**Hand-over note: battery floor scrubber, after the visit to the cleaning contractor**

The customer cleans schools and supermarkets. They want a walk-behind, self-propelled scrubber that wets a hard floor, scrubs it with one disc pad and dries it in the same pass. We would build 2,000 a year.

**It must take what they already stock**
- Standard 20 inch pads (508 mm).
- Two 12 V, 105 Ah lead batteries, each 330 x 172 x 235 mm and 28 kg. They must lift out without unbolting the body.

**Work**
- At least 50 L of clean solution, up to 60 °C with detergent, and room for at least 40 L of dirty water.
- At least 15 kg on the pad.
- No scrubbed floor left outside the drying width in turns of 1 m radius.
- Two hours' cleaning on a charge.
- 4 km/h on the level, and up a 5 % ramp with a full tank.

**Buildings**
- Doors 1,000 mm wide and a lift 1,500 mm deep.
- In transit, the scrubbing and drying gear must clear 15 mm door sills.
- At most 160 kg with batteries and empty tanks, for the van's tail lift.

**People**
- Staff of different heights share it. The grips should adjust by at least 40 mm, within 800 to 1,100 mm above the floor.
- Scrubbing, water and travel stop when the operator lets go.
- Raising the scrubbing gear takes less than 250 N.
- The handle takes a 250 N push, and any foot control a 350 N stamp.

**Money and our plant**
- Factory cost of EUR 1,700 or less, with batteries.
- We are a plastics and sheet-metal shop. No single tool may cost more than EUR 40,000, and assembly is by hand.

The designer's answer:

## What the doors, pads and batteries settle

The batteries weigh 56 kg, over a third of the 160 kg allowed. The water adds at least another 50 kg, so tanks and batteries decide the layout. The 508 mm pad sets the width of the front. The drying gear may be wider, up to the 1,000 mm door.

| Question | Choice | Alternative, and why it loses |
|-|-|-|
| What carries the machine? | The clean-water tank | A steel frame of 40 x 40 x 3 tube needs about 3.6 m, or 12 kg. It would take most of the mass margin and add a welded piece to the cost. |
| How do the batteries stand? | Side by side, 330 x 346 mm | End to end they need 660 mm. Only 450 mm lies between the motor shaft and the rear bay. |
| How does the brush rise? | Arm with a level link | On a plain arm the pad tilts 8.7°, and its rear edge, 24 mm behind the pivot, stays on the floor. |
| How are the large bodies made? | Rotational moulding | Injection tools for hollow bodies up to 1.1 m long would break the EUR 40,000 limit. |

## Two tanks around two batteries

The solution tank has an open well for the batteries and an upright shaft for the brush and vacuum motors. The batteries' centre is 86 mm ahead of the drive axle. On a 5 % ramp a centre about 410 mm up shifts back by only 20 mm, so their weight stays on the castors' side.

The recovery tank lies on top and hinges on its right side. It swings 75°, held by a strap. The right-hand battery can then rise 319 mm before it meets the tank, and needs 263 mm to clear the well.

When the recovery tank is full, its float stops the suction, and any water still being fed would stay on the floor. So a float switch beside it closes the water valve first, at about 43 L. The last 11 mm up to the float's level hold 0.27 m² x 11 mm = 3 L, for what is still on the floor.

A steel frame under the tank carries the axle, the brush arm and the squeegee mount. A 280 x 276 x 4 mm saddle spreads its load over the plastic. Sealed rivet nuts give threads without leaks.

## Raising a wide pad level

The brush motor hangs 230 mm ahead of the arm's pivot, and the pedal is pinned 375 mm behind it. A link 50 mm below the arm keeps the pad level. Turning the arm 8.7° lifts the pad 230 x sin 8.7° = 35 mm. A notch in the pedal's slot catches a fixed bolt and holds it up.

The motor weighs 8.7 kg, two ballast discs 6.3 kg, and bracket, plates, driver and pad about 4 kg. The arm's tail and pedal take back about 2 kg, which leaves roughly 17 kg on the pad. Lifting it needs about 167 x 230 / 375 = 102 N at the pedal pin.

The brush motor draws 300 W and, at about 75 % efficiency, gives 225 W. At 200 rpm the brush torque is then 10.7 Nm. The 167 N on the pad act about 180 mm from its middle, so the motor turns it up to a friction coefficient of 10.7 / (167 x 0.18) = 0.36. The torque passes through a key to a steel drive plate, then through three studs to the pad driver. The studs twist out of their slots, so the driver comes off without tools.

## Drying past the edge of the scrubbed track

In a turn of 1 m radius the pad's centre, 328 mm ahead of the axle, runs at 1,052 mm. Its outer edge runs at 1,306 mm. A 550 mm squeegee of the same curve would reach about 1,312 mm, which leaves only 6 mm for steering error. The chosen one is 892 mm wide and reaches at least 1,440 mm anywhere in its 12° swing each way.

The curved rubber blades lead the water to a 38 mm suction hose in the middle. Thumb screws hold the blades, and two star knobs hold the whole squeegee. A hand lever raises it by a cable.

## Letting go, and sharing the handle

Either trigger closes a switch that enables brush, water valve and travel. The vacuum stays on, so the water already on the floor is still picked up.

The console tilts on a rod, and two sprung pins lock it at 0, 7 or 14°. The grips move from 966 to 919 mm above the floor.

## Pieces, materials and processes

| Pieces | Material | Process, and what it asks |
|-|-|-|
| Both tanks, skirt, console | HDPE | Rotational moulding, then drilling and routing; one 5 mm wall, rounded corners |
| Lid | copolyester | Injection moulding; 3 mm wall, draft |
| Fill cover, hubcaps, pad driver, pad retainer | PP | Injection moulding; thin walls, ribs |
| Triggers | PA6-GF30 | Injection moulding, parted on the middle plane |
| Squeegee housing | aluminium A356 | Gravity die casting, drilled and tapped; draft, fillets |
| Frame, saddle, arm bars, motor and pedal brackets, ballast, side plates, panels | S235 | Laser cutting, folding where needed, powder coating; few sheet thicknesses |
| Electrical plate, trigger brackets | S235 | Laser cutting, folding, zinc plating |
| Pedal, lever, drive plate | S355 | Laser cutting; the first two are folded and powder coated, the plate zinc plated |
| Blade strips, wheel lugs, inlet bracket | stainless 304 | Laser cutting, rolling or folding where needed; no coating to wear off in dirty water |
| Drive hub; lock pins and roller bushes | S235; 11SMnPb30 | Turning from bar, zinc plating |
| Blades, curtains, lid hinge | CR rubber | Die cutting flat from 3 mm sheet |
| Gaskets | foam | Die cutting |

## Bought in

We buy the 150 W transaxle, 300 W brush gearmotor, 250 W vacuum blower, castors, wheels, valve, switches, contactors, speed controller, hinge and fasteners. Their mounting sizes shape the brackets. The watts are what each motor may draw, not what its shaft gives.

## Order of assembly

1. Set the solution tank's rivet nuts and fittings.
2. Bolt on saddle and frame, then brush lift, pedal, squeegee mount, axle and wheels.
3. Equip the skirt with curtains, bumpers and the two lower rollers, and bolt it on together with the two upper ones. Add the castors.
4. Fit drive plate, pad driver and squeegee.
5. Equip the console and bolt it between the rear towers with its side plates and the inlet bracket.
6. Fit the electrical plate and batteries.
7. Equip the recovery tank, set it on top, connect the drain hose, and fit the hinge and strap.

## Check against the brief

| Target | Verdict |
|-|-|
| 508 mm pad | Met |
| Two stocked batteries, lifted out | Met, with the recovery tank drained first |
| 50 L clean | Met: brimful it holds 800 N, or 82 L; about 70 L lies below the fill opening |
| 40 L dirty | Met: 460 N, or 47 L; the water valve closes at about 43 L |
| Solution at 60 °C | To be tested, with detergent in the tank and the batteries on it, for bulging, leaks and stress cracks at the rivet nuts |
| 15 kg on the pad | Met: about 17 kg with the 8.7 kg brush motor |
| Turns of 1 m radius | Met in width; drying itself to be tested |
| Two hours | Met on new batteries at full rated load: 700 W / 24 V x 2 h = 58 Ah. In two hours a 105 Ah lead battery gives about 65 %, or 68 Ah, which the data sheet of the stocked ones must confirm. That drains 85 %, and lead batteries last longer if kept to about 80 %, so the average draw has to be measured and stay under 650 W. A 560 W brush motor and a 450 W blower would take 97 Ah. The weaker ones cost some suction and scrubbing power, so whether they dry the floor and turn the pad, above all on rough ones, is to be tested |
| 4 km/h | Met by the gearing: 203 mm wheels at 120 rpm give 4.6 km/h. Whether 150 W keep that up against the drag of wheels and blades is to be tested |
| 5 % ramp, full | Missed at 4 km/h: 223 kg needs 109 N, or 121 W before rolling losses, while 150 W drawn give about 112 W at 75 % efficiency. It takes a stronger transaxle, its current counted into the two hours, or the customer's word that a slower climb will do. The climb itself is to be tested |
| 1,000 mm door | Met: 892 mm |
| 1,500 mm lift | Met: 1,325 mm, and under 1,350 mm with the handle tilted |
| 15 mm sills | Met: pad 35 mm; squeegee tips 35 mm, or about 20 mm when fully swung. The rubber curtains hang lower and bend over the sill |
| 160 kg | Met: 141 kg |
| Grip height | Met: 47 mm of adjustment, 919 to 966 mm |
| Stops on release | Met by the circuit on the level, missed on a ramp: 109 N pulls a full machine downhill, and nothing holds it. The transaxle needs a spring-applied brake, released by a held trigger, or by a hand lever when the batteries are flat; it adds cost and current. The drive motor ends 16 mm from the frame's side, which is too little for such a brake. A shorter motor or a wider frame, and the way to the hand lever, have to be worked out with the transaxle's supplier |
| Lift under 250 N | Met: about 102 N before friction |
| 250 N push | To be tested; the two lock pins share 250 x 98 / 148.5 = 165 N |
| 350 N stamp | To be tested; one arm bar sees 350 N x 428 mm / 1,264 mm³ = 119 MPa if it carries the load alone |
| EUR 1,700 | Not costed; parts and assembly time have to be added up before release. The load-bearing tank, rotational moulds, shared sheet sizes and standard bought parts serve it |
| EUR 40,000 a tool | Not costed; toolmakers must quote first, above all for the solution tank's mould |

Two trade-offs remain. A full solution tank outlasts the recovery tank, whose float then stops the suction until it is drained. Water left on the floor makes people slip, so the level switch closes the water valve first, at about 43 L. The lock pins' clearances let the grips move about 2 mm. The speed on the ramp is no trade-off but stays open: the drive motor was kept small to save current.

The model that follows still lacks the brake, which holds up its release.

design.py (build123d, millimetres) builds the pieces and their assembly, and ends with product, the parts list, where each made piece names the folder of its shop programs. Its other words: bodies: what moves as one, the first standing still; joins: how the copies of a body hold; joints: a tree, each at 0 in the pose drawn; loops: pins that close a linkage; couples: gears, screws, belts and cables; followers: pushed along until they touch; rolls: how it runs on the floor; springs: their two ends; cables: drawn only; order: each copy with the way it comes from, and how far; show: about six seconds of the product at work; along: threaded on before the wire is fixed; slings: cloth or cord fast to two bodies; carries: the load of its use; yearly: how many are made in a year; spec: the ratings, loads, sizes and flows of such a product; turn: leaves its place by turning. Part 1 of 3:

FILE: design.py
"""Walk-behind battery floor scrubber, 20 inch disc. x runs from the nose to the grips."""
import math
from functools import cache

from build123d import *


# ---- Rotomoulded bodies. Outlines are rows of (x, z, corner radius), plans of (x, y, corner radius).
WALL = 5
EDGE = 9  # least outside radius that the powder fills
FAN = Vector(775, 0, 30)  # both tanks share one skin, whose sections fan out from here
SKIN = [  # angle, crown, (radius, half width) of top corner, shoulder root, shoulder nose and flank crease, corner blend
    (10, 711, (680, 215), (630, 217), (600, 219), (497, 218), 34),
    (17, 735, (703, 227), (652, 229), (622, 231), (488, 224), 34),
    (24, 769, (738, 238), (686, 240), (656, 242), (482, 230), 34),
    (31, 805, (775, 240), (724, 241), (694, 245), (477, 237), 34),
    (38, 835, (813, 224), (733, 229), (700, 246), (474, 242), 31),
    (45, 860, (845, 201), (721, 214), (693, 246), (472, 245), 27),
    (52, 879, (865, 182), (711, 208), (687, 246), (470, 246), 24),
    (60, 895, (878, 175), (709, 207), (683, 246), (470, 246), 24),
    (70, 899, (882, 174), (709, 207), (685, 246), (471, 246), 24),
    (80, 900, (882, 174), (714, 207), (698, 246), (474, 246), 24),
    (90, 901, (884, 174), (722, 207), (711, 246), (482, 246), 24),
    (100, 902, (887, 174), (736, 207), (724, 243), (493, 246), 24),
    (110, 905, (891, 174), (754, 204), (744, 238), (508, 246), 24),
    (120, 911, (897, 174), (766, 200), (755, 233), (530, 246), 24),
    (132, 918, (904, 174), (769, 198), (757, 230), (547, 244), 24),
    (146, 918, (904, 174), (769, 198), (757, 230), (547, 241), 24),
    (162, 918, (904, 174), (769, 198), (757, 230), (547, 241), 24)]
STEP, KEEL = 11, (60, 208)
SCOOP_AT, SCOOP_R, SCOOP_LEAN, SCOOP_BLEND = (657, 0, 328), 562, 33, (14, 12)  # the sunk field that runs up the nose
SCOOP = [(-35, -280, 32), (35, -280, 32), (74, -20, 500), (112, 304, 22), (-112, 304, 22), (-74, -20, 500)]
BELLY, DECK, TOWER, SEAM_X, GAP = 218, 555, 855, 908, 3
TUNNEL, BAY_X, BAY_Y, SILL, WELL_Z = 262, 940, 150, 480, 292  # underside, rear bay and battery well
SIDE = [(0, BELLY, 20), (600, BELLY, 200), (748, 235, 90), (912, 90, 22), (970, 180, 200), (1050, 430, 300), (1088, 560, 14), (1110, 578, 20),
        (1152, 690, 20), (1130, 722, 14), (1124, 836, 20), (1060, TOWER, 60), (SEAM_X, TOWER, 14), (SEAM_X, DECK, 12), (298, DECK, 12), (272, 705, 40), (205, 786, 20), (0, 786, 20)]
BAY = [(400, 0, 20), (400, TUNNEL, 20), (BAY_X, TUNNEL, 12), (BAY_X, SILL, 12), (800, SILL, 20), (800, 950, 20), (1300, 950, 20), (1300, 0, 20)]
HOOD = [(208, 786, 20), (275, 706, 37), (301, DECK, 16), (SEAM_X - GAP, DECK, 16), (SEAM_X - GAP, TOWER + GAP, 12), (1030, TOWER + GAP, 18), (1030, 1000, 20), (208, 1000, 20)]
SKIRT_Z, SKIRT_DECK, POCKET_Z = 96.5, 173, 132  # its floor lies two hole widths under the curtain's rivet nuts
SKIRT = [(3, -267, 22), (408, -267, 60), (577, -223, 14), (577, -165, 14), (250, -165, 50)]
COLLAR = [(60, 0, 1300), (88, -236, 48), (700, -236, 48), (700, 236, 48), (88, 236, 48)]
LOW_ROLLER, HIGH_ROLLER, ROLLER_ROOF, ROLLER_ROOM = (25, 245), (123, 198), 247, 42
CHEEK, RIM, GRIP_AT, GRIP_D, GRIP_END = 108, 24, (1236, 0, 966), 42, 238
CONSOLE = [(1032, 905, 14), (1115, 944, 300), (1230, 1047, 72), (1322, 965, 75), (1285, 830, 300), (1195, 715, 30), (1100, 715, 30), (1036, 790, 30)]
FACIA = [(1150, 1036, 10), (1290, 940, 12), (1288, 900, 30), (1160, 690, 10), (1400, 690, 10), (1400, 1100, 10), (1150, 1100, 10)]
LID = Location((710, 0, 890), (0, -4, 0))
LID_SEAT = [(-153, -116, 32), (156, -116, 32), (156, 116, 32), (-153, 116, 32), (-153, 38, 12), (-178, 38, 12), (-178, -38, 12), (-153, -38, 12)]
VAC_X, VAC_Z = 400, 625
WELL, SHAFT, FLANK, HOSE, STANDPIPE = (455, 872, 180), (326, 490, 112), 246, 38, 50  # first two: from x, to x, half width
HATCH, FILL_D = (236, 164, 30), 77  # openings under lid and fill cover
COVER = Pos(SCOOP_AT) * Rot(0, -53, 0) * Pos(0, 0, SCOOP_R)
COVER_PLAN, COVER_Z, DISH = [(-62, -72, 3), (58, -84, 3)], 6, 35.5
LID_PLAN, LID_CROWN, LID_Z, LID_WALL, LID_PAD = (-146, 150, 110), 897, 4.2, 3, 3.8

# ---- Steelwork and running gear; each Pos is a piece's origin in the machine
T, BAR, THIN, PANEL, LIP = 4, 6, 2, 1.5, 1.5  # sheet thicknesses; head of a rivet nut
PIN, EYE, SEAT, CLEAR, PILOT, KEY_W, KEYWAY = 10, 10.5, 8.4, 9, 3.8, 6, 2.8  # a pivot screw's shoulder, eye and seat; holes for M8 and tapping screws; DIN 6885 keys
NUT_HOLE, TUBE_HOLE, TAIL_HOLE, BOSS_HOLE, DRAIN_HOLE = {5: 7, 6: 9, 8: 11}, 16.2, 16, 22, 24  # in the tanks' walls: rivet nuts, console tubes, spin-weld fittings
AXLE, TRACK, WHEEL_D, WHEEL_W, AXLE_D, SQUARE = Pos(713, 0, 101.5), 205.5, 203, 45, 20, 40
WEB, FOOT, CLAMP_X, CLAMP_Y = 94, 54, 42, 127  # frame
ARM, ARM_Y, TAIL, LINK_DROP, LIFT = Pos(615, 0, 215), 90, 375, 50, 8.7  # brush lift
HEAD, LEG, NOZZLE, BALLAST = Pos(385, 0, 125), 86, 117, (210, 12)  # with two ballast discs the head puts 17 kg on the pad
REACH, ARM_RISE, ARM_TUBES = ARM.position.X - HEAD.position.X, ARM.position.Z - HEAD.position.Z, (-85, 285)
PAD_D, PAD_H, DRIVER_D, DRIVER_H, CENTRE_D, SPINDLE_D, STUD_R, TWIST = 508, 22, 483, 26, 84, 19, 75, 36  # a standard 20 inch pad and its driver
DRIVE_PLATE = Pos(HEAD.position.X, 0, PAD_H + DRIVER_H)
PEDAL, LATCH, LATCH_TURN, TREAD_Z = ARM * Pos(TAIL, 96, 0), (5, 85), 5, 175
PEDAL_BRACKET = Pos(BAY_X + LIP, 92, PEDAL.position.Z + LATCH[1])
MOUNT, MOUNT_WEB, RAISE = Pos(690, 0, 160), -99, 10.2
SWIVEL, SWING_R, SWING = MOUNT * Pos(182, 0, MOUNT_WEB), 50, 12
SQUEEGEE, SQUEEGEE_Z, SQUEEGEE_TOP, KNOB_Y = Pos(1055, 0, 0), (22, 60), 62, 60
FRONT, REAR = (-752, 718.3, -1), (-551, 582.7, 1)  # blades: centre, radius of the seat, which way they face
FRONT_KNOBS, REAR_KNOBS, KNOB_Z, BLADE, STRIP_Z = (6.6, 19.8, 33), (8, 23, 38), 38, 3, (18, 59)
FRONT_ARCS, REAR_ARCS = (36.8, 35), (49.6, 46)  # half the angle of blade and strip
BLADE_HOLE, STRIP_SLOT, STRIP_SLOTS, NOTCH, NOTCHES = 7, (24, 7), (13.2, 26.4), (5, 10), range(-6, 7, 3)
BUSH_D, HUB, LOCK_PIN, LOCK_TUBE, LOCK_HOLE, THUMB_Y, LOCK_SLOT = (8.5, 12, 22), (40, 38), (11, 101), (16, 11.4, 236), 11.8, 32, 6  # diameters and lengths
HUBCAP_R, GATE_R, BEAD_Z, RETAINER, GASKET, FOAM = 89, 88.7, -9, (58, -14, T + 0.1), 6, 12
LOCK_SPRING, TRIGGER_SPRING = (10, 1, 44), (7.4, 0.9, 22.5)  # outside, wire, fitted length
EAR, GUIDE_D, LUG, SINK = (-158, 388, 74), 51, 43.3, (2, 4)  # the blades lay over until the front and rear wheels have sunk so far
ROLLER_D, ROLLER_H, BUSH, CASTOR_AT, CASTOR_HOLES, CASTOR_D = 76, 24, 29, (74, 192), (61.5, 51.5), 75
CURTAIN_Z, TRIM_Z, TRIM_H, CURTAIN_END = (10, 126), 114, 42, 572
TILT, TILTS, LOCK, SIDE_PLATE = Pos(1053, 0, 868), (0, 7, 14), (107, -103), 123  # console pivot and lock
LEVER, LEVER_TOP, LEVER_W, PULL, LEVER_ARM = Pos(1098, -127, 730), 291, 28, 17.5, 152
TRIGGER_AT, TRIGGER_H, SQUEEZE, SWITCH_AT, SPRING_AT = (1187, 25, 952), 9.6, 3.5, (16.35, 23.7), (5.5, 28, 62, 5.7)
SWITCH_H, SWITCH_SLOT = 10.3, (5.4, 3.4)
INLET, BOARD_PLATE = Pos(968, 0, 850), Pos(799, 0, WELL_Z + LIP) * Rot(0, 0, 180)
HINGE, OPEN, STAY = Pos(600, FLANK + LIP + 3.5, DECK), 75, Pos(885, 100, SILL + LIP)
FLOAT, FLOAT_X = Pos(VAC_X, 0, 754), 80
LEVEL, TRIP = Pos(448, -92, DECK + WALL), 162  # the level switch, and the height at which it shuts the water valve, 11 mm before the float stops the suction
ELBOW, BEND = 18, 3.2  # the sight tube's distance from the wall; least bend radius of hoses and wires, in diameters
ROCKERS, ROCKER_CUT, LAMPS, GAUGE_X, GAUGE_HOLES, GAUGE = (-45, -15, 15, 45), (30.2, 22.2), (-30, -19, -8, 8, 19, 30), -26, 50, (26, 114)
PANEL_W, TOP_L, REAR_L, TOP_HOLE, REAR_HOLE = 156, 98, 186, (-42, 34, 60, 8), (-80, 84, 62, 28)  # the openings: from x, to x, half width, corner radius
UP, DOWN, OUT, IN, BACK, AHEAD = (0, 0, 1), (0, 0, -1), (0, 1, 0), (0, -1, 0), (1, 0, 0), (-1, 0, 0)
SIDES, BASE, TOPPED = (-1, 1), (Align.CENTER, Align.CENTER, Align.MIN), (Align.CENTER, Align.CENTER, Align.MAX)


def site(x, y, z, way):
    """A place for a screw; its head looks that way."""
    return Location(Plane((x, y, z), z_dir=way))


def pair(x, y, z, way, on=Pos()):
    return [on * site(x, s * y, z, (way[0], s * way[1], way[2])) for s in SIDES]


def lifted(sites, by):
    return [at * Pos(0, 0, by) for at in sites]


def behind(sites, by):
    return [at * Pos(0, 0, -by) * Rot(180, 0, 0) for at in sites]


def knob_sites(blade, angles):
    centre, r, way = blade
    return [SQUEEGEE * Pos(centre, 0, KNOB_Z) * Rot(0, 0, s * a) * site(r, 0, 0, (way, 0, 0)) for a in angles for s in SIDES]


def facia(a, b, shift):
    """The frame of a panel on the console."""
    way = Vector(b[0] - a[0], 0, b[1] - a[1]).normalized()
    return Location(Plane(Vector(a[0], 0, a[1]) + way * shift, way, way.cross(Vector(OUT))))


def skirt_line(s):
    """Half the skirt's outline, from the middle of the nose."""
    (x0, y0, r0), (x1, _, r1), (x2, y2, _) = SKIRT[:3]
    end = (CURTAIN_END, -s * (y0 + (y2 - y0) * (CURTAIN_END - x1) / (x2 - x1)))
    with BuildLine() as line:
        FilletPolyline((x0, s * 0.5), (x0, -s * y0), (x1, -s * y0), end, radius=[r0, r1])
    return line.wire()


TOP, REAR_FACE = facia(FACIA[0], FACIA[1], 110), facia(FACIA[2], FACIA[3], 104)
TRIGGERS = [Pos(TRIGGER_AT[0], s * TRIGGER_AT[1], TRIGGER_AT[2]) for s in SIDES]
SWITCHES = [at * Pos(SWITCH_AT[0], s * SWITCH_AT[1], SWITCH_H / 2) * Rot(90 - 90 * s, 0, 0) * Rot(0, 0, 90) for s, at in zip(SIDES, TRIGGERS)]
FRAME_NUTS = [*pair(625, 55, TUNNEL, DOWN), *pair(765, 55, TUNNEL, DOWN)]
SKIRT_NUTS = [*pair(260, 192, BELLY, DOWN), *pair(520, 192, BELLY, DOWN)]
HIGH_NUTS, LOW_SEATS, EARS = pair(*HIGH_ROLLER, ROLLER_ROOF, DOWN), pair(*LOW_ROLLER, POCKET_Z, UP), pair(*EAR, UP, SQUEEGEE)
BUSHES, SLEEVES = [*LOW_SEATS, *behind(HIGH_NUTS, -LIP - BUSH), *EARS], pair(*LOW_ROLLER, SKIRT_Z, UP)
PEDAL_NUTS = [site(BAY_X, y, z, BACK) for y in (30, 66) for z in (299, 395)]
TOWER_NUTS, LOW_TOWER_NUTS = [*pair(952, BAY_Y, 815, IN), *pair(988, BAY_Y, 815, IN)], pair(970, BAY_Y, 700, IN)
WELL_NUTS, TILT_HOLES, TILT_NUTS = pair(-22, 145, -LIP, UP, BOARD_PLATE), pair(0, CHEEK, 0, OUT, TILT), pair(0, SIDE_PLATE, 0, OUT, TILT)
HINGE_NUTS = [[site(HINGE.position.X + x, FLANK, DECK + s * 19, OUT) for x in (-100, 0, 100)] for s in SIDES]
STAY_NUTS = [STAY * site(6, 0, -LIP, UP), STAY * site(-5, 0, DECK - SILL - LIP, DOWN)]
VAC_NUTS = [Pos(VAC_X, 0, DECK) * Rot(0, 0, a) * site(94, 0, 0, DOWN) for a in (0, 120, 240)]
CASTORS = [Pos(CASTOR_AT[0], s * CASTOR_AT[1], SKIRT_Z - LIP) * Rot(0, 0, 180) for s in SIDES]
CASTOR_NUTS = [at * spot * site(0, 0, LIP, DOWN) for at in CASTORS for spot in GridLocations(*CASTOR_HOLES, 2, 2)]
CAPS = pair(36, 103, SKIRT_DECK, UP)
CURTAIN_SCREWS = [[site(*(skirt_line(s).position_at(d, PositionMode.LENGTH) + (0, 0, TRIM_Z)), skirt_line(s).tangent_at(d, PositionMode.LENGTH).cross(Vector(0, 0, -s)))
                   for d in (30, 125, 215, 330, 470, 610, 712, 812)] for s in SIDES]
OUTLET, SIGHT = site(358, 142, BELLY, DOWN) * Rot(0, 0, -15), [Location(Plane((x, -BAY_Y, z), way, OUT)) for x, z, way in ((925, 190, (2, 0, 3)), (1020, 650, DOWN))]
SPOUTS = [at * site(0, 0, ELBOW, BACK) for at in SIGHT]
DRAIN, HARNESS = site(SEAM_X - GAP, -100, 588, BACK), site(1135, 0, 715, DOWN)
ARM_PINS, LINK_PIN = pair(0, WEB, 0, IN, ARM), ARM * site(0, -WEB, -LINK_DROP, OUT)
HEAD_PINS = [*pair(0, LEG, ARM_RISE, OUT, HEAD), HEAD * site(0, -LEG, ARM_RISE - LINK_DROP, IN)]
MOUNT_PINS, SWING_PINS = pair(0, WEB + T, 0, OUT, MOUNT), [SWIVEL, SWIVEL * Pos(SWING_R, 0, 0)]
PEDAL_PIN, LATCH_PIN = PEDAL * site(0, -T / 2, 0, IN), PEDAL * site(LATCH[0], -T, LATCH[1], OUT)
LEVER_PINS = [LEVER * site(x, T, z, IN) for x, z in ((0, 0), ((LEVER_W + PIN) / 2, -70))]
CLAMP_BOLTS = [at for x in SIDES for at in pair(x * CLAMP_X, CLAMP_Y, SQUARE / 2 + T, UP, AXLE)]
WHEELS = [AXLE * Pos(0, s * TRACK, 0) * Rot(-90 * s, 0, 0) for s in SIDES]
MOTOR_BOLTS = [HEAD * at * site(0, 0, -T, DOWN) for at in PolarLocations(38, 4, 45)]
STUDS = [DRIVE_PLATE * at for at in PolarLocations(STUD_R, 3)]
KNOBS = pair(0, KNOB_Y, SQUEEGEE_TOP, UP, SQUEEGEE)
LUGS = [*[SQUEEGEE * Pos(-145, s * 291, GUIDE_D / 2 + SINK[0]) for s in SIDES], SQUEEGEE * Pos(79.9, 14, GUIDE_D / 2 + SINK[1]) * Rot(0, 0, 180)]
GUIDE_PINS = [at * site(0, s * T / 2, 0, (0, s, 0)) for at, s in zip(LUGS, (-1, 1, 1))]
CHEEK_SCREWS = [[site(x, s * CHEEK, z, (0, s, 0)) for x, z in ((1160, 934), (1204, 906))] for s in SIDES]
TRIGGER_HOLES = pair(TRIGGER_AT[0] + 4, CHEEK, TRIGGER_AT[2] + 5, OUT)
SWITCH_SCREWS = [[site(*(at * Pos(k * 11.1, -k * 5.15, 0)).position + (0, 0, SWITCH_H / 2), UP) for k in SIDES] for at in SWITCHES]
SPRING_PILOTS = [at * site(SPRING_AT[1] + THIN, s * SPRING_AT[2], SPRING_AT[3], BACK) for s, at in zip(SIDES, TRIGGERS)]
TOP_SCREWS, REAR_SCREWS = [TOP * at for at in GridLocations(80, 140, 2, 2)], [REAR_FACE * at for at in GridLocations(160, 140, 2, 2)]
STANDOFFS = pair(GAUGE_X, GAUGE_HOLES, PANEL, DOWN, TOP)
BREAKERS, (FLOW, KEY, TOGGLE, POT) = [[REAR_FACE * Pos(x, y, 0) for y in ys] for x, ys in ((10, (-40, 0, 40)), (-50, (-48, -16, 16, 48)))]
PANEL_UNITS = [*BREAKERS, FLOW, KEY, TOGGLE, POT]
LOCK_AT = TILT * Pos(LOCK[0], 0, LOCK[1])
THUMBS = [LOCK_AT * Pos(0, s * THUMB_Y, 0) * Rot(REAR_FACE.orientation) for s in SIDES]
*CONTACTORS, CONTROLLER, FUSE, SOCKET = [BOARD_PLATE * Pos(-THIN, y, z) * Rot(0, -90, 0) for y, z in ((-108, 150), (-34, 150), (70, 70), (-60, 70), (36, 150), (105, 150))]  # fuse and socket on top, within reach
UNIT_SCREWS = [at * Pos(0, s * y, 3) for at, y in (*zip(CONTACTORS, [30] * 3), (CONTROLLER, 58), (FUSE, 21), (SOCKET, 26)) for s in SIDES]
BATTERIES = [Pos(627, s * 87, WELL_Z) * Rot(0, 0, 90 + 90 * s) for s in SIDES]  # well ahead of the axle, so that a full machine doesn't rear up on a ramp
SEAT_SCREWS, LID_SCREWS = pair(-165, 18, 0, UP, LID), pair(LID_PLAN[0] + 0.4, 18, 10.5, AHEAD, LID)
PLUG = INLET * site(0, -58, -T, DOWN)
SPINDLE = DRIVE_PLATE * Pos(0, 0, T)
KEYS = [*[at * Pos(AXLE_D / 2 - 3.5, 0, -8) for at in WHEELS], SPINDLE * Pos(SPINDLE_D / 2 - 3.5, 0, 20)]
CASTOR_AXLE, VACUUM, VALVE, BALL = site(-30, 0, CASTOR_D / 2 + LIP - SKIRT_Z, OUT), Pos(VAC_X, 0, DECK), HEAD * Pos(-NOZZLE, 0, 0), FLOAT * Pos(FLOAT_X, 0, -40)
STRAINER = OUTLET * Pos(0, 0, 12)
FLATS = {3: 5.5, 5: 8, 8: 13, 10: 16, 12: 18}
LEADS = {  # the foot of each terminal, in its part
    "valve": [(-6, 0, 48), (6, 0, 48)], "level": [(-2.5, 0, -26), (2.5, 0, -26)], "transaxle": [(85, 40, 40), (85, 60, 40)], "gearmotor": [(20, -15, 202), (20, 15, 202)], "vacuum": [(20, -15, -105), (20, 15, -105)],
    "battery": [(-130, 45, 212), (130, 45, 212)], "contactor": [(12, -12, 38), (12, 12, 38), (-12, -12, 38), (-12, 12, 38)], "socket": [(0, -8, 22), (0, 8, 22)],
    "fuse": [(20, 0, 22), (-20, 0, 22)], "controller": [(x, y, 30) for x in (-20, 20) for y in range(-40, 41, 20)], "two": [(-7, 0, -34), (7, 0, -34)], "pot": [(-7, 0, -34), (0, 0, -34), (7, 0, -34)],
    "rocker": [(-9, 0, -22), (0, 0, -22), (9, 0, -22)], "switch": [(-9, -15, 0), (21, -1.5, 0)], "gauge": [(0, -41, 0), (0, 41, 0)]}


def outline(rows, grow=0):
    """A face from rows of (x, y, corner radius), grown all round."""
    with BuildLine() as line:
        FilletPolyline([r[:2] for r in rows], radius=[r[2] for r in rows], close=True)
    return Face(line.wire().offset_2d(grow) if grow else line.wire())


def both(rows):
    """Half a plan, and its mirror image."""
    return [*rows, *[(x, -y, r) for x, y, r in rows[::-1]]]


def sharp(part):
    """The edges at which two faces meet at an angle."""
    sides = {}
    for face in part.faces():
        for edge in face.edges():
            sides.setdefault(edge, []).append(face)
    return [e for e, f in sides.items() if len(f) == 2 and e.length > 0.01 and f[0].normal_at(e @ 0.5).get_angle(f[1].normal_at(e @ 0.5)) > 12]


def prism(plane, rows, low, high, grow=0, radius=0):
    """An outline drawn out from low to high, its ends rounded, and all of it grown."""
    with BuildPart() as p:
        extrude(plane.offset(low - grow) * outline(rows, grow), high - low + 2 * grow, dir=plane.z_dir)
        if radius:
            fillet(sharp(p.part), radius + grow)
    return p.part


def box(x0, x1, half, radius):
    return both([(x0, -half, radius), (x1, -half, radius)])


def cup(x, y, r, low, high, grow, radius=5):
    """An upright round pocket."""
    with BuildPart() as p:
        with Locations((x, y, (low + high) / 2)):
            Cylinder(r + grow, high - low + 2 * grow)
        fillet(sharp(p.part), radius + grow)
    return p.part


def beads(xs, half, z, grow):
    """Grooves that stiffen a flat underside"""
    return [prism(Plane.XY, box(x - 32, x + 32, half, 30), z - 60, z + 9, grow, 28) for x in xs]


def skin_corners(k):
    angle, crown, top, root, nose, crease, _ = SKIN[min(max(k, 0), len(SKIN) - 1)]
    way = Vector(-1, 0, 0).rotate(Axis.Y, angle)
    return [FAN + way * r + (0, y, 0) for r, y in ((crown, 0), top, root, nose, crease, (crease[0] - STEP, crease[1] - STEP), KEEL)]

def skin_section(k, w):
    """One section of the skin with its corners blended, w inside the outer face."""
    flip = lambda p: Vector(p.X, -p.Y, p.Z)
    points, before, after = skin_corners(k), skin_corners(k - 1), skin_corners(k + 1)
    normal = (points[0] - FAN).cross(Vector(0, 1, 0)).normalized()
    legs = [(b - a).normalized() for a, b in zip([flip(points[1]), *points], points)]
    for i in range(6):
        sides = [leg.cross(normal) for leg in legs[i:i + 2]]
        slants = [side.dot(leg.cross(after[i] - before[i]).normalized()) for side, leg in zip(sides, legs[i:])]
        points[i] += (sides[0] / slants[0] + sides[1] / slants[1]) * (w / (1 + sides[0].dot(sides[1])))
    keel = points[6] = points[6] - (0, w, 0)
    ledge, step = (points[3] - points[2]).length, (points[5] - points[4]).length
    blends = (50, SKIN[k][6] - 0.85 * w, ledge * (0.18 + 0.018 * w), ledge * (0.42 - 0.018 * w), step * (0.45 - 0.027 * w), step * (0.2 + 0.027 * w))
    ways = [(b - a).normalized() for a, b in zip([flip(points[1]), *points], points)]
    poles = [[p - u * t, p - u * t * 0.45, p + v * t * 0.45, p + v * t] for p, u, v, t in zip(points, ways, ways[1:], blends)]
    ring = [*poles[1:], *[[flip(p) for p in c[::-1]] for c in poles[:0:-1]]]
    edges = [Edge.make_bezier(ring[-1][3], poles[0][0], poles[0][3], ring[0][0]), Edge.make_bezier(*ring[0])]
    for i in range(1, len(ring)):
        run = [ring[i - 1][3], *[keel, flip(keel)] * (i == 5), ring[i][0]]
        edges += [*map(Edge.make_line, run, run[1:]), Edge.make_bezier(*ring[i])]
    return Wire(edges)


@cache
def skin(w):
    facing = Plane(SCOOP_AT, (0, -1, 0), Vector(-1, 0, 0).rotate(Axis.Y, SCOOP_LEAN))
    with BuildPart() as scoop:
        add(prism(facing, SCOOP, 400, 650, w))
        with Locations(Location(SCOOP_AT, (90, 0, 0))):
            Cylinder(SCOOP_R - w, 400, mode=Mode.SUBTRACT)
        fillet(scoop.faces().sort_by_distance(SCOOP_AT)[0].edges(), SCOOP_BLEND[0] + w)
    with BuildPart() as p:
        add(Solid.make_loft([skin_section(k, w) for k in range(len(SKIN))]))
        add(scoop.part.transform_geometry(Matrix()), mode=Mode.SUBTRACT)
        fillet([e for e in sharp(p.part) if (e @ 0.5).Z > 300 and (e @ 0.5).X < 500], SCOOP_BLEND[1] - w)
    return p.part


def carve(p, cutters, radius, mode=Mode.SUBTRACT):
    """Cuts a body that is being built, and rounds the edges that this leaves."""
    add(cutters, mode=mode)
    fillet(sharp(p.part), radius)


@cache
def solution_tank(w):
    """The tank as a solid: its outside at w = 0, its inside at w = WALL."""
    with BuildPart() as p:
        add(prism(Plane.XZ, SIDE, -300, 300, -w))
        add(prism(Plane.XZ, BAY, -BAY_Y, BAY_Y, w, 6), mode=Mode.SUBTRACT)
        add(prism(Plane.XY, box(*WELL, 10), WELL_Z, 600, w, 6), mode=Mode.SUBTRACT)  # battery well
        add(prism(Plane.XY, box(*SHAFT, 22), 100, 590, w, 6), mode=Mode.SUBTRACT)  # shaft for the motors
        x, y = HIGH_ROLLER[0] + ROLLER_ROOM, HIGH_ROLLER[1] - ROLLER_ROOM
        add([prism(Plane.XY, [(x, s * y, 40), (x, s * 270, 10), (50, s * 270, 10), (50, s * y, 10)], 150, ROLLER_ROOF, w, 4) for s in (-1, 1)], mode=Mode.SUBTRACT)
        fillet([e for e in sharp(p.part) if abs((e @ 0.5).Y) < 280], 11 - w)
        carve(p, skin(w), EDGE - w, Mode.INTERSECT)
        carve(p, beads([205], 120, BELLY, w), 25 - w)
    return p.part


@cache
def recovery_tank(w):
    with BuildPart() as p:
        add(prism(Plane.XZ, HOOD, -300, 300, -w))
        carve(p, skin(w), EDGE - w, Mode.INTERSECT)
        carve(p, prism(Plane(LID), LID_SEAT, 0, 80, w, 4), EDGE - w)
        carve(p, cup(VAC_X, 0, 76, 500, VAC_Z, w), 10 - w)  # pocket for the vacuum motor
        carve(p, beads([560, 685, 810], 190, DECK, w), 25 - w)
    return p.part


@cache
def skirt(w):
    with BuildPart() as p:
        loft([Pos(0, 0, z) * outline(COLLAR, 0.3 * (SKIRT_DECK - z) - 1.04 * w) for z in (150, BELLY - LIP - w)], ruled=True)
        fillet(p.edges().group_by(Axis.Z)[-1], 12 - w)
        add(prism(Plane.XY, box(-50, 800, 350, 10), 50, SKIRT_DECK - w))
        fillet([e for e in sharp(p.part) if (e @ 0.5).Z > 160 and abs((e @ 0.5).Y) < 300 and 0 < (e @ 0.5).X < 750], 4 + w)
        carve(p, prism(Plane.XY, both(SKIRT), SKIRT_Z, 300, -w), 10 - w, Mode.INTERSECT)
        carve(p, [cup(LOW_ROLLER[0], s * LOW_ROLLER[1], 47, POCKET_Z, 300, w) for s in (-1, 1)], EDGE - w)
        carve(p, beads([185], 150, SKIRT_Z, w), 25 - w)
    return p.part


@cache
def console(w):
    with BuildPart() as grips:
        with BuildSketch(Plane.XY.shift_origin((GRIP_AT[0], 0, 0)).offset(GRIP_AT[2])):
            add(outline(both([(-30, w - GRIP_END, 1), (GRIP_D / 2 - w, w - GRIP_END, 10 - w), (GRIP_D / 2 - w, w / 3 - 138, 20 + w), (44 - w, w / 3 - CHEEK + 4, 1)])))
            split(bisect_by=Plane.YZ)
        revolve(axis=Axis(GRIP_AT, (0, 1, 0)))
    with BuildPart() as p:
        add(prism(Plane.XZ, CONSOLE, -CHEEK, CHEEK, -w, 11))
        carve(p, prism(Plane.XZ, FACIA, RIM - CHEEK, CHEEK - RIM, w, 4), EDGE - w)
        carve(p, [g for g in (grips.part - Solid.make_box(200, 200, 200, Plane((GRIP_AT[0] - 100, -100, GRIP_AT[2] - 100)))).solids()], 5 + w, Mode.ADD)
    return p.part


def bore(sites, d, depth=8, on=Pos()):
    """Holes in the piece that is being built, whose origin stands at on."""
    with Locations(*[on.inverse() * at for at in sites]):
        Cylinder(d / 2, 2 * depth, mode=Mode.SUBTRACT)


# Holes that are drilled in the rotomoulded bodies: sites, diameter, depth
RIVET_NUTS = [  # body, thread, whether the head stands proud, sites
    ("solution", 8, True, [*SKIRT_NUTS, *HIGH_NUTS, *PEDAL_NUTS, *TOWER_NUTS, *LOW_TOWER_NUTS, *WELL_NUTS]), ("solution", 8, False, FRAME_NUTS), ("solution", 6, True, [*HINGE_NUTS[0], STAY_NUTS[0]]),
    ("recovery", 6, True, [*HINGE_NUTS[1], STAY_NUTS[1], *VAC_NUTS]), ("recovery", 5, False, SEAT_SCREWS),
    ("skirt", 8, True, CASTOR_NUTS), ("skirt", 5, False, sum(CURTAIN_SCREWS, [])), ("console", 5, False, TOP_SCREWS + REAR_SCREWS)]
NUT_HOLES = {name: [(sites, NUT_HOLE[d], 8) for body, d, _, sites in RIVET_NUTS if body == name] for name, *_ in RIVET_NUTS}
SOLUTION_HOLES = [*NUT_HOLES["solution"], (SIGHT, TAIL_HOLE, 10), ([OUTLET], BOSS_HOLE, 10), ([COVER], FILL_D, 12)]
RECOVERY_HOLES = [*NUT_HOLES["recovery"], ([DRAIN], DRAIN_HOLE, 10), ([site(VAC_X, 0, VAC_Z, DOWN)], STANDPIPE, 10), ([INLET * site(0, 0, 8, DOWN)], 34, 10), ([LEVEL], 10.5, 10)]
SKIRT_TOP = lifted(SKIRT_NUTS, LIP) + lifted(HIGH_NUTS, LIP + BUSH)
SKIRT_HOLES = [*NUT_HOLES["skirt"], (lifted(SLEEVES, 18), 12, 23), (CAPS, 13, 10), (behind(SKIRT_TOP, 0), CLEAR, 10), (lifted(SKIRT_TOP, BELLY - LIP - SKIRT_Z), 20, 10)]
CONSOLE_HOLES = [*NUT_HOLES["console"], (TILT_HOLES + pair(0, CHEEK, 0, OUT, LOCK_AT), TUBE_HOLE, 8), (sum(CHEEK_SCREWS, []), 5.5, 8), (TRIGGER_HOLES, 22, 12), ([HARNESS], 25, 10)]


def hollow(body, holes):
    add(body(0))
    add(body(WALL), mode=Mode.SUBTRACT)
    add([at * Solid.make_cylinder(d / 2, 2 * depth, Plane.XY.offset(-depth)) for sites, d, depth in holes for at in sites], mode=Mode.SUBTRACT)


def make_solution_tank():
    with BuildPart() as p:
        hollow(solution_tank, SOLUTION_HOLES)
    return p.part


def make_recovery_tank():
    with BuildPart() as p:
        hollow(recovery_tank, RECOVERY_HOLES)
        with BuildSketch(Plane(LID.position)):
            RectangleRounded(*HATCH)
        extrude(amount=16, both=True, mode=Mode.SUBTRACT)
    return p.part


def make_skirt():
    with BuildPart() as p:
        hollow(skirt, SKIRT_HOLES)
    return p.part


def make_console():
    with BuildPart() as p:
        hollow(console, CONSOLE_HOLES)
        add([prism(Plane(at), box(*hole), -8, 1) for at, hole in ((TOP, TOP_HOLE), (REAR_FACE, REAR_HOLE))], mode=Mode.SUBTRACT)
    return p.part


# ---- Mouldings and the casting
def turned(*points):
    """Revolves (radius, z) points about z, into the piece that is being built."""
    with BuildSketch(Plane.XZ) as s:
        with BuildLine():
            Polyline(*points, close=True)
        make_face()
    revolve(s.sketch, Axis.Z)


def lid_dome(w):
    with BuildPart() as p:
        extrude(Pos(0, 0, LID_Z) * outline(box(*LID_PLAN, 28), -w), 40, dir=UP, taper=3)
        with Locations(LID.inverse() * Location(FAN, (90, 0, 0))):
            Cylinder(LID_CROWN - w, 300, mode=Mode.INTERSECT)
        fillet([e for e in sharp(p.part) if (e @ 0.5).Z > 10], 11 - w)
    return p.part


def lid_moulding():
    with BuildPart() as p:
        add(lid_dome(0))
        add(lid_dome(LID_WALL), mode=Mode.SUBTRACT)
        with BuildSketch(Plane.XY.offset(LID_Z)):  # flat seats for the hinge's washers
            with Locations(*[tuple((LID.inverse() * at).position)[:2] for at in behind(LID_SCREWS, LID_PAD - 1)]):
                Rectangle(2, 13)
        extrude(amount=13, taper=-0.6)
    return p.part


def make_lid():
    with BuildPart() as p:
        add(lid_moulding())
        bore(LID_SCREWS, 5.5, on=LID)
    return p.part


def make_fill_cover():
    with BuildPart() as p:
        extrude(Pos(0, 0, COVER_Z) * outline(both(COVER_PLAN)), 1.5, dir=UP)
        loft([Pos(0, 0, 7.5) * outline(both(COVER_PLAN)), Pos(0, 0, 12) * outline(both([(x - math.copysign(14, x), y + 14, r) for x, y, r in COVER_PLAN]))], ruled=True)
        loft([Pos(0, 0, z) * outline(both([(x - math.copysign(k, x), y + k, r) for x, y, r in COVER_PLAN])) for z, k in ((COVER_Z, 3), (9.3, 14))], ruled=True, mode=Mode.SUBTRACT)
        turned((0, -3), (FILL_D / 2 - 3, -3), (FILL_D / 2 - 2.7, -16), (FILL_D / 2 - 0.75, -16), (FILL_D / 2 - 0.35, 0), (39.3, 0), (39.5, 10), (0, 10))  # the plug
        with BuildSketch(Plane.XY.offset(12)):  # finger dish, parted by the grip bar
            Circle(DISH)
            Rectangle(11, 2 * DISH, mode=Mode.SUBTRACT)
        extrude(amount=-12.3, taper=1.5, mode=Mode.SUBTRACT)
        with BuildSketch(Plane.XY.offset(-3)):
            Rectangle(7, 2 * DISH - 3)
        extrude(amount=12.3, taper=1.5, mode=Mode.SUBTRACT)
    return p.part


def make_hubcap():
    r = HUBCAP_R
    with BuildPart() as p:  # a bead of 0.6 snaps into the rim
        turned((0, 0), (r - 3, 0), (r - 2.7, -12), (r - 0.6, -12), (r + 0.58, BEAD_Z - 1.5), (r + 0.6, BEAD_Z), (r - 0.2, BEAD_Z + 1), (r - 0.4, 1), (r - 3, 2.5), (0, 2.5))
        with BuildSketch(Plane.XZ):  # a flat on the bead keeps the gate's scar off the wheel
            Polygon((r - 0.4, 1), (GATE_R, BEAD_Z), (r - 0.4, -12), (r + 2, -12), (r + 2, 1), align=None)
        extrude(amount=20, both=True, mode=Mode.SUBTRACT)
    return p.part


def make_pad_driver():
    with BuildPart() as p:  # water runs from the open trough through its floor into the pad; ribs as thick as the floor keep it flat
        turned((CENTRE_D / 2, 0), (DRIVER_D / 2, 0), (DRIVER_D / 2 - 0.4, 20), (DRIVER_D / 2 - T, 20), (DRIVER_D / 2 - T - 0.2, T), (CENTRE_D / 2 - 0.1, T))
        for r in (98, 136):
            turned((r - 2.2, T), (r + 2.2, T), (r + 2, 20), (r - 2, 20))
        with BuildSketch(Plane.XY.offset(T)):
            with PolarLocations(187.7, 12):
                Rectangle(104, 4.4)
        extrude(amount=15, taper=1)
        with PolarLocations(STUD_R, 3):
            Cone(15.5, 14.5, DRIVER_H, align=BASE)
            Cone(12, 11, DRIVER_H - T, align=BASE, mode=Mode.SUBTRACT)
            Hole(SEAT / 2)
        with PolarLocations(NOZZLE, 12):
            Hole(6)
        for r, count in ((136, 12), (185, 24), (228, 24)):  # spikes that drive the pad
            with PolarLocations(r, count):
                Cone(0.6, 1.8, 5, align=TOPPED)
    return p.part


def make_pad_retainer():
    r, (rim, z, barb) = CENTRE_D / 2, RETAINER
    with BuildPart() as p:  # the flange pinches the pad; two fingers snap into the driver and are squeezed to let go
        turned((r - 3, z), (rim, z), (rim, z + 2), (r - 0.1, z + 2.5), (r - 0.15, barb), (r + 0.55, barb), (r - 0.8, T + 4), (r - 2.6, T + 4))
        with BuildSketch(Plane.XZ):
            Polygon((10, T + 5), (10.3, z + 4), (14.7, z + 4), (15, T - 1), (rim, T - 1), (rim, T + 5), align=None)
            mirror(about=Plane.YZ)
        extrude(amount=rim, both=True, mode=Mode.SUBTRACT)
    return p.part


def make_trigger():
    with BuildPart() as p:
        with BuildSketch() as plan:
            with BuildLine():
                FilletPolyline((0, 0), (0, -92), (8, -110), (15, -136), (9, -156), radius=30)
                offset(amount=5.5)
            make_face()
        extrude(amount=TRIGGER_H / 2, taper=1)
        with BuildSketch(Plane.XY.offset(TRIGGER_H / 2)):
            add(plan.sketch)
            offset(amount=-2.5)
            with GridLocations(0, 26, 1, 12):  # pockets between cross ribs
                Rectangle(60, 2.5, mode=Mode.SUBTRACT)
            split(bisect_by=Plane.XZ.offset(5.5))
        extrude(amount=-3.3, taper=1, mode=Mode.SUBTRACT)
        Hole(3.15)
        mirror(about=Plane.XY)
    return p.part


def squeegee_casting():
    low, top = SQUEEGEE_Z
    with BuildSketch() as plan:
        with Locations((REAR[0], 0)):
            Circle(REAR[1] + 0.3)
        with Locations((FRONT[0], 0)):
            Circle(FRONT[1] - 0.3, mode=Mode.SUBTRACT)
        Rectangle(400, 840, mode=Mode.INTERSECT)
        fillet(plan.vertices().filter_by(lambda v: abs(v.Y) > 400), 3)
    with BuildSketch(Plane.XY.offset(top)) as pockets:
        add(offset(plan.sketch, -9, mode=Mode.PRIVATE))
        Rectangle(400, 660, mode=Mode.INTERSECT)
        with GridLocations(0, 220, 1, 2):  # cross ribs
            Rectangle(400, 8, mode=Mode.SUBTRACT)
        Rectangle(400, 48, mode=Mode.SUBTRACT)
        fillet(pockets.vertices(), 5)
    with BuildPart() as p:
        extrude(Pos(0, 0, top) * plan.sketch, top - low, dir=DOWN, taper=1)
        extrude(pockets.sketch, 30, dir=DOWN, taper=2, mode=Mode.SUBTRACT)
        with Locations(*[(0, s * KNOB_Y, 30) for s in SIDES]):
            Cone(11, 10, SQUEEGEE_TOP - 30, align=BASE)
        fillet([e for e in sharp(p.part) if abs((e @ 0.5).Z - 30) < 0.1], 3)
        turned((0, top), (HOSE / 2 + 2.4, top), (HOSE / 2 + 1, top + 0.6), (HOSE / 2 + 0.4, top + 2), (HOSE / 2 - 0.4, 105), (0, 105))  # spigot for the 38 mm hose
        with Locations((0, 0, low)):
            Cone(15.5, 14, 83, align=BASE, mode=Mode.SUBTRACT)
        with BuildSketch(Plane.XY.offset(top)):  # ears for the rollers
            with Locations(*[Location((EAR[0] + 13, s * (EAR[1] + 8)), s * 32) for s in SIDES]):
                SlotCenterToCenter(30.5, 22)
        extrude(amount=EAR[2] - top, taper=2)
    return p.part


def make_squeegee_housing():
    with BuildPart() as p:
        add(squeegee_casting())
        bore(KNOBS + EARS, 8, 20, SQUEEGEE)
        bore(knob_sites(FRONT, FRONT_KNOBS) + knob_sites(REAR, REAR_KNOBS), 6, 15, SQUEEGEE)
    return p.part


# ---- Sheet metal and sheet rubber
def folded(plane, points, t, low, high, radius=None):
    """Adds bent sheet: its middle line runs through points, and the inner radius is t unless given."""
    with BuildLine(mode=Mode.PRIVATE) as line:
        FilletPolyline(*points, radius=(radius or t) + t / 2)
    with BuildPart(mode=Mode.PRIVATE) as sheet:
        for side in (Side.LEFT, Side.RIGHT):
            extrude(plane.offset(low) * Face(line.wire().offset_2d(t / 2, side=side)), high - low, dir=plane.z_dir)
    add(sheet.part)


def trim_to(plane, rows):
    add(prism(plane, rows, -400, 400), mode=Mode.INTERSECT)


def make_frame():
    top, foot, web = TUNNEL - 1.5 * T - AXLE.position.Z, (SQUARE + T) / 2, WEB + T / 2
    with BuildPart() as p:
        folded(Plane.YZ, [(-145, foot), (-web, foot), (-web, top), (web, top), (web, foot), (145, foot)], T, -118, 72)
        trim_to(Plane.XZ, [(-118, 180, 1), (-118, 46, 8), (-FOOT, 46, 4), (-FOOT, 0, 1), (FOOT, 0, 1), (FOOT, 46, 4), (72, 46, 8), (72, 180, 1)])
        bore(lifted(FRAME_NUTS, T) + CLAMP_BOLTS, CLEAR, 6, AXLE)
        bore([*ARM_PINS, LINK_PIN, *MOUNT_PINS], SEAT, on=AXLE)
    return p.part


def make_saddle():  # spreads the frame's load out to the walls of the tank's tunnel
    with BuildPart() as p:
        add(prism(Plane.XY, box(570, 850, 138, 20), TUNNEL - T, TUNNEL))
        bore(FRAME_NUTS, CLEAR)
    return p.part


def make_axle_clamp():
    half, lug = (SQUARE + T) / 2, SQUARE / 2 - 1 - T / 2  # 1 mm short of the frame, so that it squeezes
    with BuildPart() as p:
        folded(Plane.XZ, [(-FOOT, lug), (-half - 0.5, lug), (-half - 0.5, -half), (half + 0.5, -half), (half + 0.5, lug), (FOOT, lug)], T, -15, 15)
        bore([Pos(s * CLAMP_X, 0, lug) for s in SIDES], CLEAR)
    return p.part

def flat_bar(eyes, width):
    with BuildPart() as p:
        with BuildSketch(Plane.XZ):
            with Locations(((eyes[0] + eyes[-1]) / 2, 0)):
                SlotCenterToCenter(eyes[-1] - eyes[0], width)
            with Locations(*[(x, 0) for x in eyes]):
                Circle(EYE / 2, mode=Mode.SUBTRACT)
        extrude(amount=BAR / 2, both=True)
    return p.part


def make_arm_bar():
    with BuildPart() as p:
        add(flat_bar((-REACH, 0, TAIL), 36))
        bore([site(x, 0, 0, OUT) for x in ARM_TUBES], 6)  # vents of the welded tubes
    return p.part


def make_level_link():
    return flat_bar((-REACH, 0), 24)


def make_motor_bracket():
    leg = LEG - T / 2
    with BuildPart() as p:
        folded(Plane.YZ, [(-leg, 120), (-leg, -T / 2), (leg, -T / 2), (leg, 120)], T, -140, 50)
        trim_to(Plane.XZ, [(-150, -10, 1), (50, -10, 1), (50, 24, 10), (14, ARM_RISE + 15, 14), (-14, ARM_RISE + 15, 14), (-50, 24, 3), (-150, 24, 1)])
        trim_to(Plane.XY, both([(-NOZZLE - 13, -20, 16), (-47, -50, 3), (-47, -100, 1), (60, -100, 1)]))
        bore(HEAD_PINS, SEAT, on=HEAD)
        bore(MOTOR_BOLTS, 11, on=HEAD)
        bore([Pos()], 42)
        bore([Pos(-NOZZLE, 0, 0)], 12.3)  # for the valve's outlet
    return p.part


def make_ballast():
    with BuildPart() as p:
        Cylinder(BALLAST[0] / 2, BALLAST[1], align=TOPPED)
        Hole(15)
        bore(MOTOR_BOLTS, 12, 20, HEAD)
    return p.part


def make_drive_plate():
    with BuildPart() as p:  # three keyhole slots; beside each stands a spring finger whose nib holds the stud home
        with BuildSketch():
            Circle(100)
            Circle(CLEAR / 2, mode=Mode.SUBTRACT)
            for a in (0, 120, 240):
                SlotArc(Edge.make_circle(STUD_R, start_angle=a, end_angle=a + TWIST), EYE, mode=Mode.SUBTRACT)
                for r in (STUD_R + 7, STUD_R + 14):
                    SlotArc(Edge.make_circle(r, start_angle=a - 42, end_angle=a + 9), 4, mode=Mode.SUBTRACT)
                with Locations(Rot(0, 0, a + TWIST) * Pos(STUD_R, 0)):
                    Circle(8.75, mode=Mode.SUBTRACT)
                with Locations(Rot(0, 0, a + 9) * Pos(STUD_R + 10.5, 0)):
                    SlotCenterToCenter(7, 4.4, mode=Mode.SUBTRACT)
                with Locations(Rot(0, 0, a + 2.7) * Pos(STUD_R + 7.8, 0)):
                    Circle(3.5)
        extrude(amount=T)
    return p.part


def make_pedal():
    bolt = Vector(*LATCH)
    slot, top = bolt + (TAIL, 0), (bolt + (TAIL, 0)).rotate(Axis.Z, LIFT) - (TAIL, 0)
    arc = lambda v, a, b: Edge.make_circle(v.length, start_angle=math.degrees(math.atan2(v.Y, v.X)) + a, end_angle=math.degrees(math.atan2(v.Y, v.X)) + b)
    with BuildPart() as p:
        folded(Plane.YZ, [(0, -20), (0, TREAD_Z - T / 2), (-66, TREAD_Z - T / 2)], T, -45, 95, 8)
        trim_to(Plane.XZ, [(-15, -15, 14), (15, -15, 14), (25, 85, 30), (95, 135, 10), (95, 185, 1), (12, 185, 1), (12, 160, 4), (-42, 160, 10), (-42, 120, 20), (-15, 60, 30)])
        with BuildSketch(Plane.XZ):
            SlotArc(Pos(-TAIL, 0) * arc(slot, -1.5, LIFT), EYE)  # its foot leaves room for the pad to wear
            SlotArc(arc(top, 0, LATCH_TURN), EYE)  # the notch that keeps the brush up
            Circle(SEAT / 2)
        extrude(amount=T, both=True, mode=Mode.SUBTRACT)
    return p.part


def make_pedal_pad():
    return prism(Plane.XY, [(16, -64, 6), (91, -64, 6), (91, -11, 6), (16, -11, 6)], 0, BLADE)


def make_pedal_bracket():
    with BuildPart() as p:
        folded(Plane.XY, [(T / 2, -76), (T / 2, -T / 2), (80, -T / 2)], T, -15, 109)
        trim_to(Plane.XZ, [(-10, -15, 1), (68, -15, 12), (68, 15, 12), (46, 24, 10), (18, 109, 6), (-10, 109, 1)])
        bore(PEDAL_NUTS, CLEAR, on=PEDAL_BRACKET)
        bore([LATCH_PIN], SEAT, on=PEDAL_BRACKET)
    return p.part


def make_squeegee_mount():
    leg, web = WEB + 2 * T, MOUNT_WEB - T / 2
    with BuildPart() as p:
        folded(Plane.YZ, [(-leg, 20), (-leg, web), (leg, web), (leg, 20)], T, -20, 280)
        trim_to(Plane.XZ, [(-15, 15, 14), (-15, -15, 14), (100, -15, 20), (162, -78, 6), (162, -120, 1), (252, -120, 1), (252, -78, 4), (278, -78, 10), (278, -52, 10), (190, -52, 20), (112, 15, 30)])
        bore(MOUNT_PINS, EYE, on=MOUNT)
        bore(SWING_PINS, SEAT, on=MOUNT)
        bore(pair(267, leg, -64, OUT), 6)  # for the lift cable
    return p.part


def make_swing_plate():
    reach = SQUEEGEE.position.X - SWIVEL.position.X
    with BuildPart() as p:
        with BuildSketch():
            add(outline(both([(-18, -20, 16), (reach - 30, -80, 20), (reach + 20, -80, 8)])))
            Circle(EYE / 2, mode=Mode.SUBTRACT)
            SlotArc(Edge.make_circle(SWING_R, start_angle=-SWING, end_angle=SWING), EYE, mode=Mode.SUBTRACT)
            for y, width in ((0, HOSE + 6), (-KNOB_Y, CLEAR), (KNOB_Y, CLEAR)):  # open to the rear, so the squeegee slides off
                SlotCenterPoint((reach + 20, y), (reach, y), width, mode=Mode.SUBTRACT)
        extrude(amount=BAR)
    return p.part


def hoop(blade, off, t, heights, angle, knobs):
    """A rolled strip about the blade's centre."""
    centre, r, way = blade
    with BuildPart() as p:
        with BuildSketch(Plane.XZ.rotated((0, 0, -angle))):
            with Locations((r + way * (off + t / 2), sum(heights) / 2)):
                Rectangle(t, heights[1] - heights[0])
        revolve(axis=Axis.Z, revolution_arc=2 * angle)
        bore(knob_sites(blade, knobs), BLADE_HOLE, on=SQUEEGEE * Pos(centre, 0, 0))
    return p.part


def make_front_blade():
    with BuildPart() as p:
        add(hoop(FRONT, 0, BLADE, (0, STRIP_Z[1]), FRONT_ARCS[0], FRONT_KNOBS))
        with Locations(*[Rot(0, 0, a) * Pos(FRONT[1], 0) for a in NOTCHES]):  # notches let the water in
            Box(20, NOTCH[0], 2 * NOTCH[1], mode=Mode.SUBTRACT)
    return p.part


def make_rear_blade():
    return hoop(REAR, 0, BLADE, (0, STRIP_Z[1]), REAR_ARCS[0], REAR_KNOBS)


def make_front_strip():
    with BuildPart() as p:
        add(hoop(FRONT, BLADE, THIN, STRIP_Z, FRONT_ARCS[1], FRONT_KNOBS))
        with BuildSketch(*[Plane(at) for at in [Pos(-FRONT[0], 0, 0) * SQUEEGEE.inverse() * k for k in knob_sites(FRONT, STRIP_SLOTS)]]):
            SlotOverall(*STRIP_SLOT, rotation=90)
        extrude(amount=8, both=True, mode=Mode.SUBTRACT)
    return p.part


def make_rear_strip():
    return hoop(REAR, BLADE, THIN, STRIP_Z, REAR_ARCS[1], REAR_KNOBS)


def make_wheel_lug():
    with BuildPart() as p:
        add(prism(Plane.XZ, [(-12, -12, 11), (LUG, -4, 0.5), (LUG, 28, 0.5), (-12, 10, 11)], -T / 2, T / 2))
        bore([site(0, 0, 0, OUT)], SEAT)
    return p.part


def make_lever():
    half = LEVER_W / 2
    with BuildPart() as p:
        folded(Plane.YZ, [(0, -100), (0, LEVER_TOP), (-68, LEVER_TOP)], BAR, -180, half, 14)  # a bend as wide as the steel needs
        trim_to(Plane.XZ, [(half, 310, 1), (-half, 310, 1), (-half, 12, 10), (-LEVER_ARM - 11, 12, 11), (-LEVER_ARM - 11, -12, 11), (-half, -12, 10), (-half, -90, 4), (half, -90, 4)])
        bore([site(0, 0, 0, OUT)], PIN + 0.8)  # loose enough for the tail to be tipped into its notch
        bore([site(-LEVER_ARM, 0, 0, OUT)], 6)
    return p.part


def make_side_plate(s):  # the squeegee lever parks on the left one's finger
    outer, inner = s * (BAY_Y - LIP - T / 2), s * (SIDE_PLATE - T / 2)
    finger = [(22, -156, 12), (54.5, -156, 3), (32, -228, 3), (77, -228, 8)] if s < 0 else [(70, -156, 20)]
    with BuildPart() as p:
        folded(Plane.XY, [(-118, outer), (-35, outer), (-35, inner), (130, inner)], T, -230, 20)
        trim_to(Plane.XZ, [(-116, -28, 8), (-116, -190, 8), (-8, -190, 12), *finger, (124, -108, 12), (112, -88, 12), (20, -56, 20), (14, 14, 13), (-14, 14, 13), (-17, -28, 4)])
        bore(TOWER_NUTS + LOW_TOWER_NUTS, CLEAR, on=TILT)
        if s < 0:
            bore(LEVER_PINS, SEAT, on=TILT)
            add(prism(Plane.XZ, [(-53, -154, 4), (-17, -154, 4), (-17, -96, 4), (-53, -96, 4)], 0, 133.5), mode=Mode.SUBTRACT)  # window for the lever's arm
        bore([site(0, inner, 0, OUT)], EYE)
        bore([Rot(0, a, 0) * site(LOCK[0], inner, LOCK[1], OUT) for a in TILTS], LOCK_HOLE)
    return p.part


def make_left_plate():
    return make_side_plate(-1)


def make_right_plate():
    return make_side_plate(1)


def make_inlet_bracket():
    leg = BAY_Y - LIP - 1.5 * T
    with BuildPart() as p:
        folded(Plane.YZ, [(-leg, -50), (-leg, -T / 2), (leg, -T / 2), (leg, -50)], T, -30, 34)
        bore(TOWER_NUTS, CLEAR, 12, INLET)
        bore([Pos()], HOSE + 0.3)
        bore([PLUG], 20, on=INLET)
    return p.part


def make_electrical_plate():
    with BuildPart() as p:
        folded(Plane.XZ, [(-36, THIN / 2), (-THIN / 2, THIN / 2), (-THIN / 2, 190)], THIN, -165, 165)
        bore(WELL_NUTS, CLEAR, on=BOARD_PLATE)
        bore(UNIT_SCREWS, 5.5, on=BOARD_PLATE)
    return p.part


def make_trigger_bracket(k):
    s, wall, tab = SIDES[k], CHEEK - WALL - TRIGGER_AT[1] - THIN / 2, SPRING_AT[1] + THIN / 2
    with BuildPart() as p:
        folded(Plane.YZ, [(-s * 10, -THIN / 2), (s * wall, -THIN / 2), (s * wall, -54)], THIN, -35, 25)
        folded(Plane.XZ, [(20, -THIN / 2), (tab, -THIN / 2), (tab, 13)], THIN, -s * SPRING_AT[2] - 7, -s * SPRING_AT[2] + 7)
        with Locations((20, s * SWITCH_AT[1], 0)):
            Box(16, 34, THIN, align=TOPPED)
        bore([Pos()], 5.5)
        bore([*CHEEK_SCREWS[k], SPRING_PILOTS[k]], PILOT, on=TRIGGERS[k])
        with BuildSketch(*[Plane((TRIGGERS[k].inverse() * at).position) for at in SWITCH_SCREWS[k]]):  # slots to set the switch by
            SlotOverall(*SWITCH_SLOT)
        extrude(amount=-15, mode=Mode.SUBTRACT)
    return p.part


def make_left_trigger_bracket():
    return make_trigger_bracket(0)


def make_right_trigger_bracket():
    return make_trigger_bracket(1)


def make_switch_panel():
    with BuildPart() as p:
        with BuildSketch():
            RectangleRounded(TOP_L, PANEL_W, 5)
            with Locations(*[(12, y) for y in ROCKERS]):
                Rectangle(*ROCKER_CUT, mode=Mode.SUBTRACT)
            with Locations(*[(GAUGE_X, y) for y in LAMPS]):
                Circle(2.75, mode=Mode.SUBTRACT)
        extrude(amount=PANEL)
        bore(TOP_SCREWS, 5.5, on=TOP)
        bore(STANDOFFS, 4.2, on=TOP)
    return p.part


def make_rear_panel():
    with BuildPart() as p:
        with BuildSketch():
            RectangleRounded(REAR_L, PANEL_W, 5)
            with Locations(*[tuple((REAR_FACE.inverse() * at).position - (0, 3 * s, 0))[:2] for s, at in zip(SIDES, THUMBS)]):
                SlotCenterToCenter(6, 6, rotation=90, mode=Mode.SUBTRACT)
        extrude(amount=PANEL)
        bore(REAR_SCREWS, 5.5, on=REAR_FACE)
        bore(PANEL_UNITS, 12.3, on=REAR_FACE)
    return p.part


def make_gauge_board():
    with BuildPart() as p:
        Box(*GAUGE, 1.6, align=BASE)
        bore(STANDOFFS, 3.2, on=TOP * Pos(GAUGE_X, 0, 0))
    return p.part


def skirt_band(s, near, far, low, high):
    """A band that follows half the skirt, between two distances from it."""
    line, side = skirt_line(s), Side.LEFT if s > 0 else Side.RIGHT
    with BuildPart() as p:
        for d, mode in ((far, Mode.ADD), (near, Mode.SUBTRACT))[:2 if near else 1]:
            extrude(Pos(0, 0, low) * Face(line.offset_2d(d, side=side)), high - low, dir=UP, mode=mode)
    return p.part


def make_curtain(k):
    with BuildPart() as p:
        add(skirt_band(SIDES[k], 0, BLADE, *CURTAIN_Z))
        bore(CURTAIN_SCREWS[k], 5.5)
    return p.part


def make_left_curtain():
    return make_curtain(0)


def make_right_curtain():
    return make_curtain(1)


def make_curtain_strip():  # under the bumper
    with BuildPart() as p:
        add(skirt_band(-1, BLADE, BLADE + PANEL, -10, 10))
        bore(CURTAIN_SCREWS[0], 5.5, on=Pos(0, 0, TRIM_Z))
    return p.part


def make_lid_gasket():  # drawn squeezed, as the suction pulls the lid down
    with BuildPart() as p:
        add(prism(Plane.XY, box(*LID_PLAN, 28), -GASKET, 0))
        extrude(outline(box(*LID_PLAN, 28), -10), GASKET, both=True, mode=Mode.SUBTRACT)
    return p.part


def make_lid_hinge():
    leg = LID_PLAN[0] + 0.3 - BLADE / 2
    with BuildPart() as p:
        folded(Plane.XZ, [(-173, BLADE / 2), (leg, BLADE / 2), (leg, 19)], BLADE, -32, 32)
        bore(SEAT_SCREWS + LID_SCREWS, 5.5, 5, LID)
    return p.part
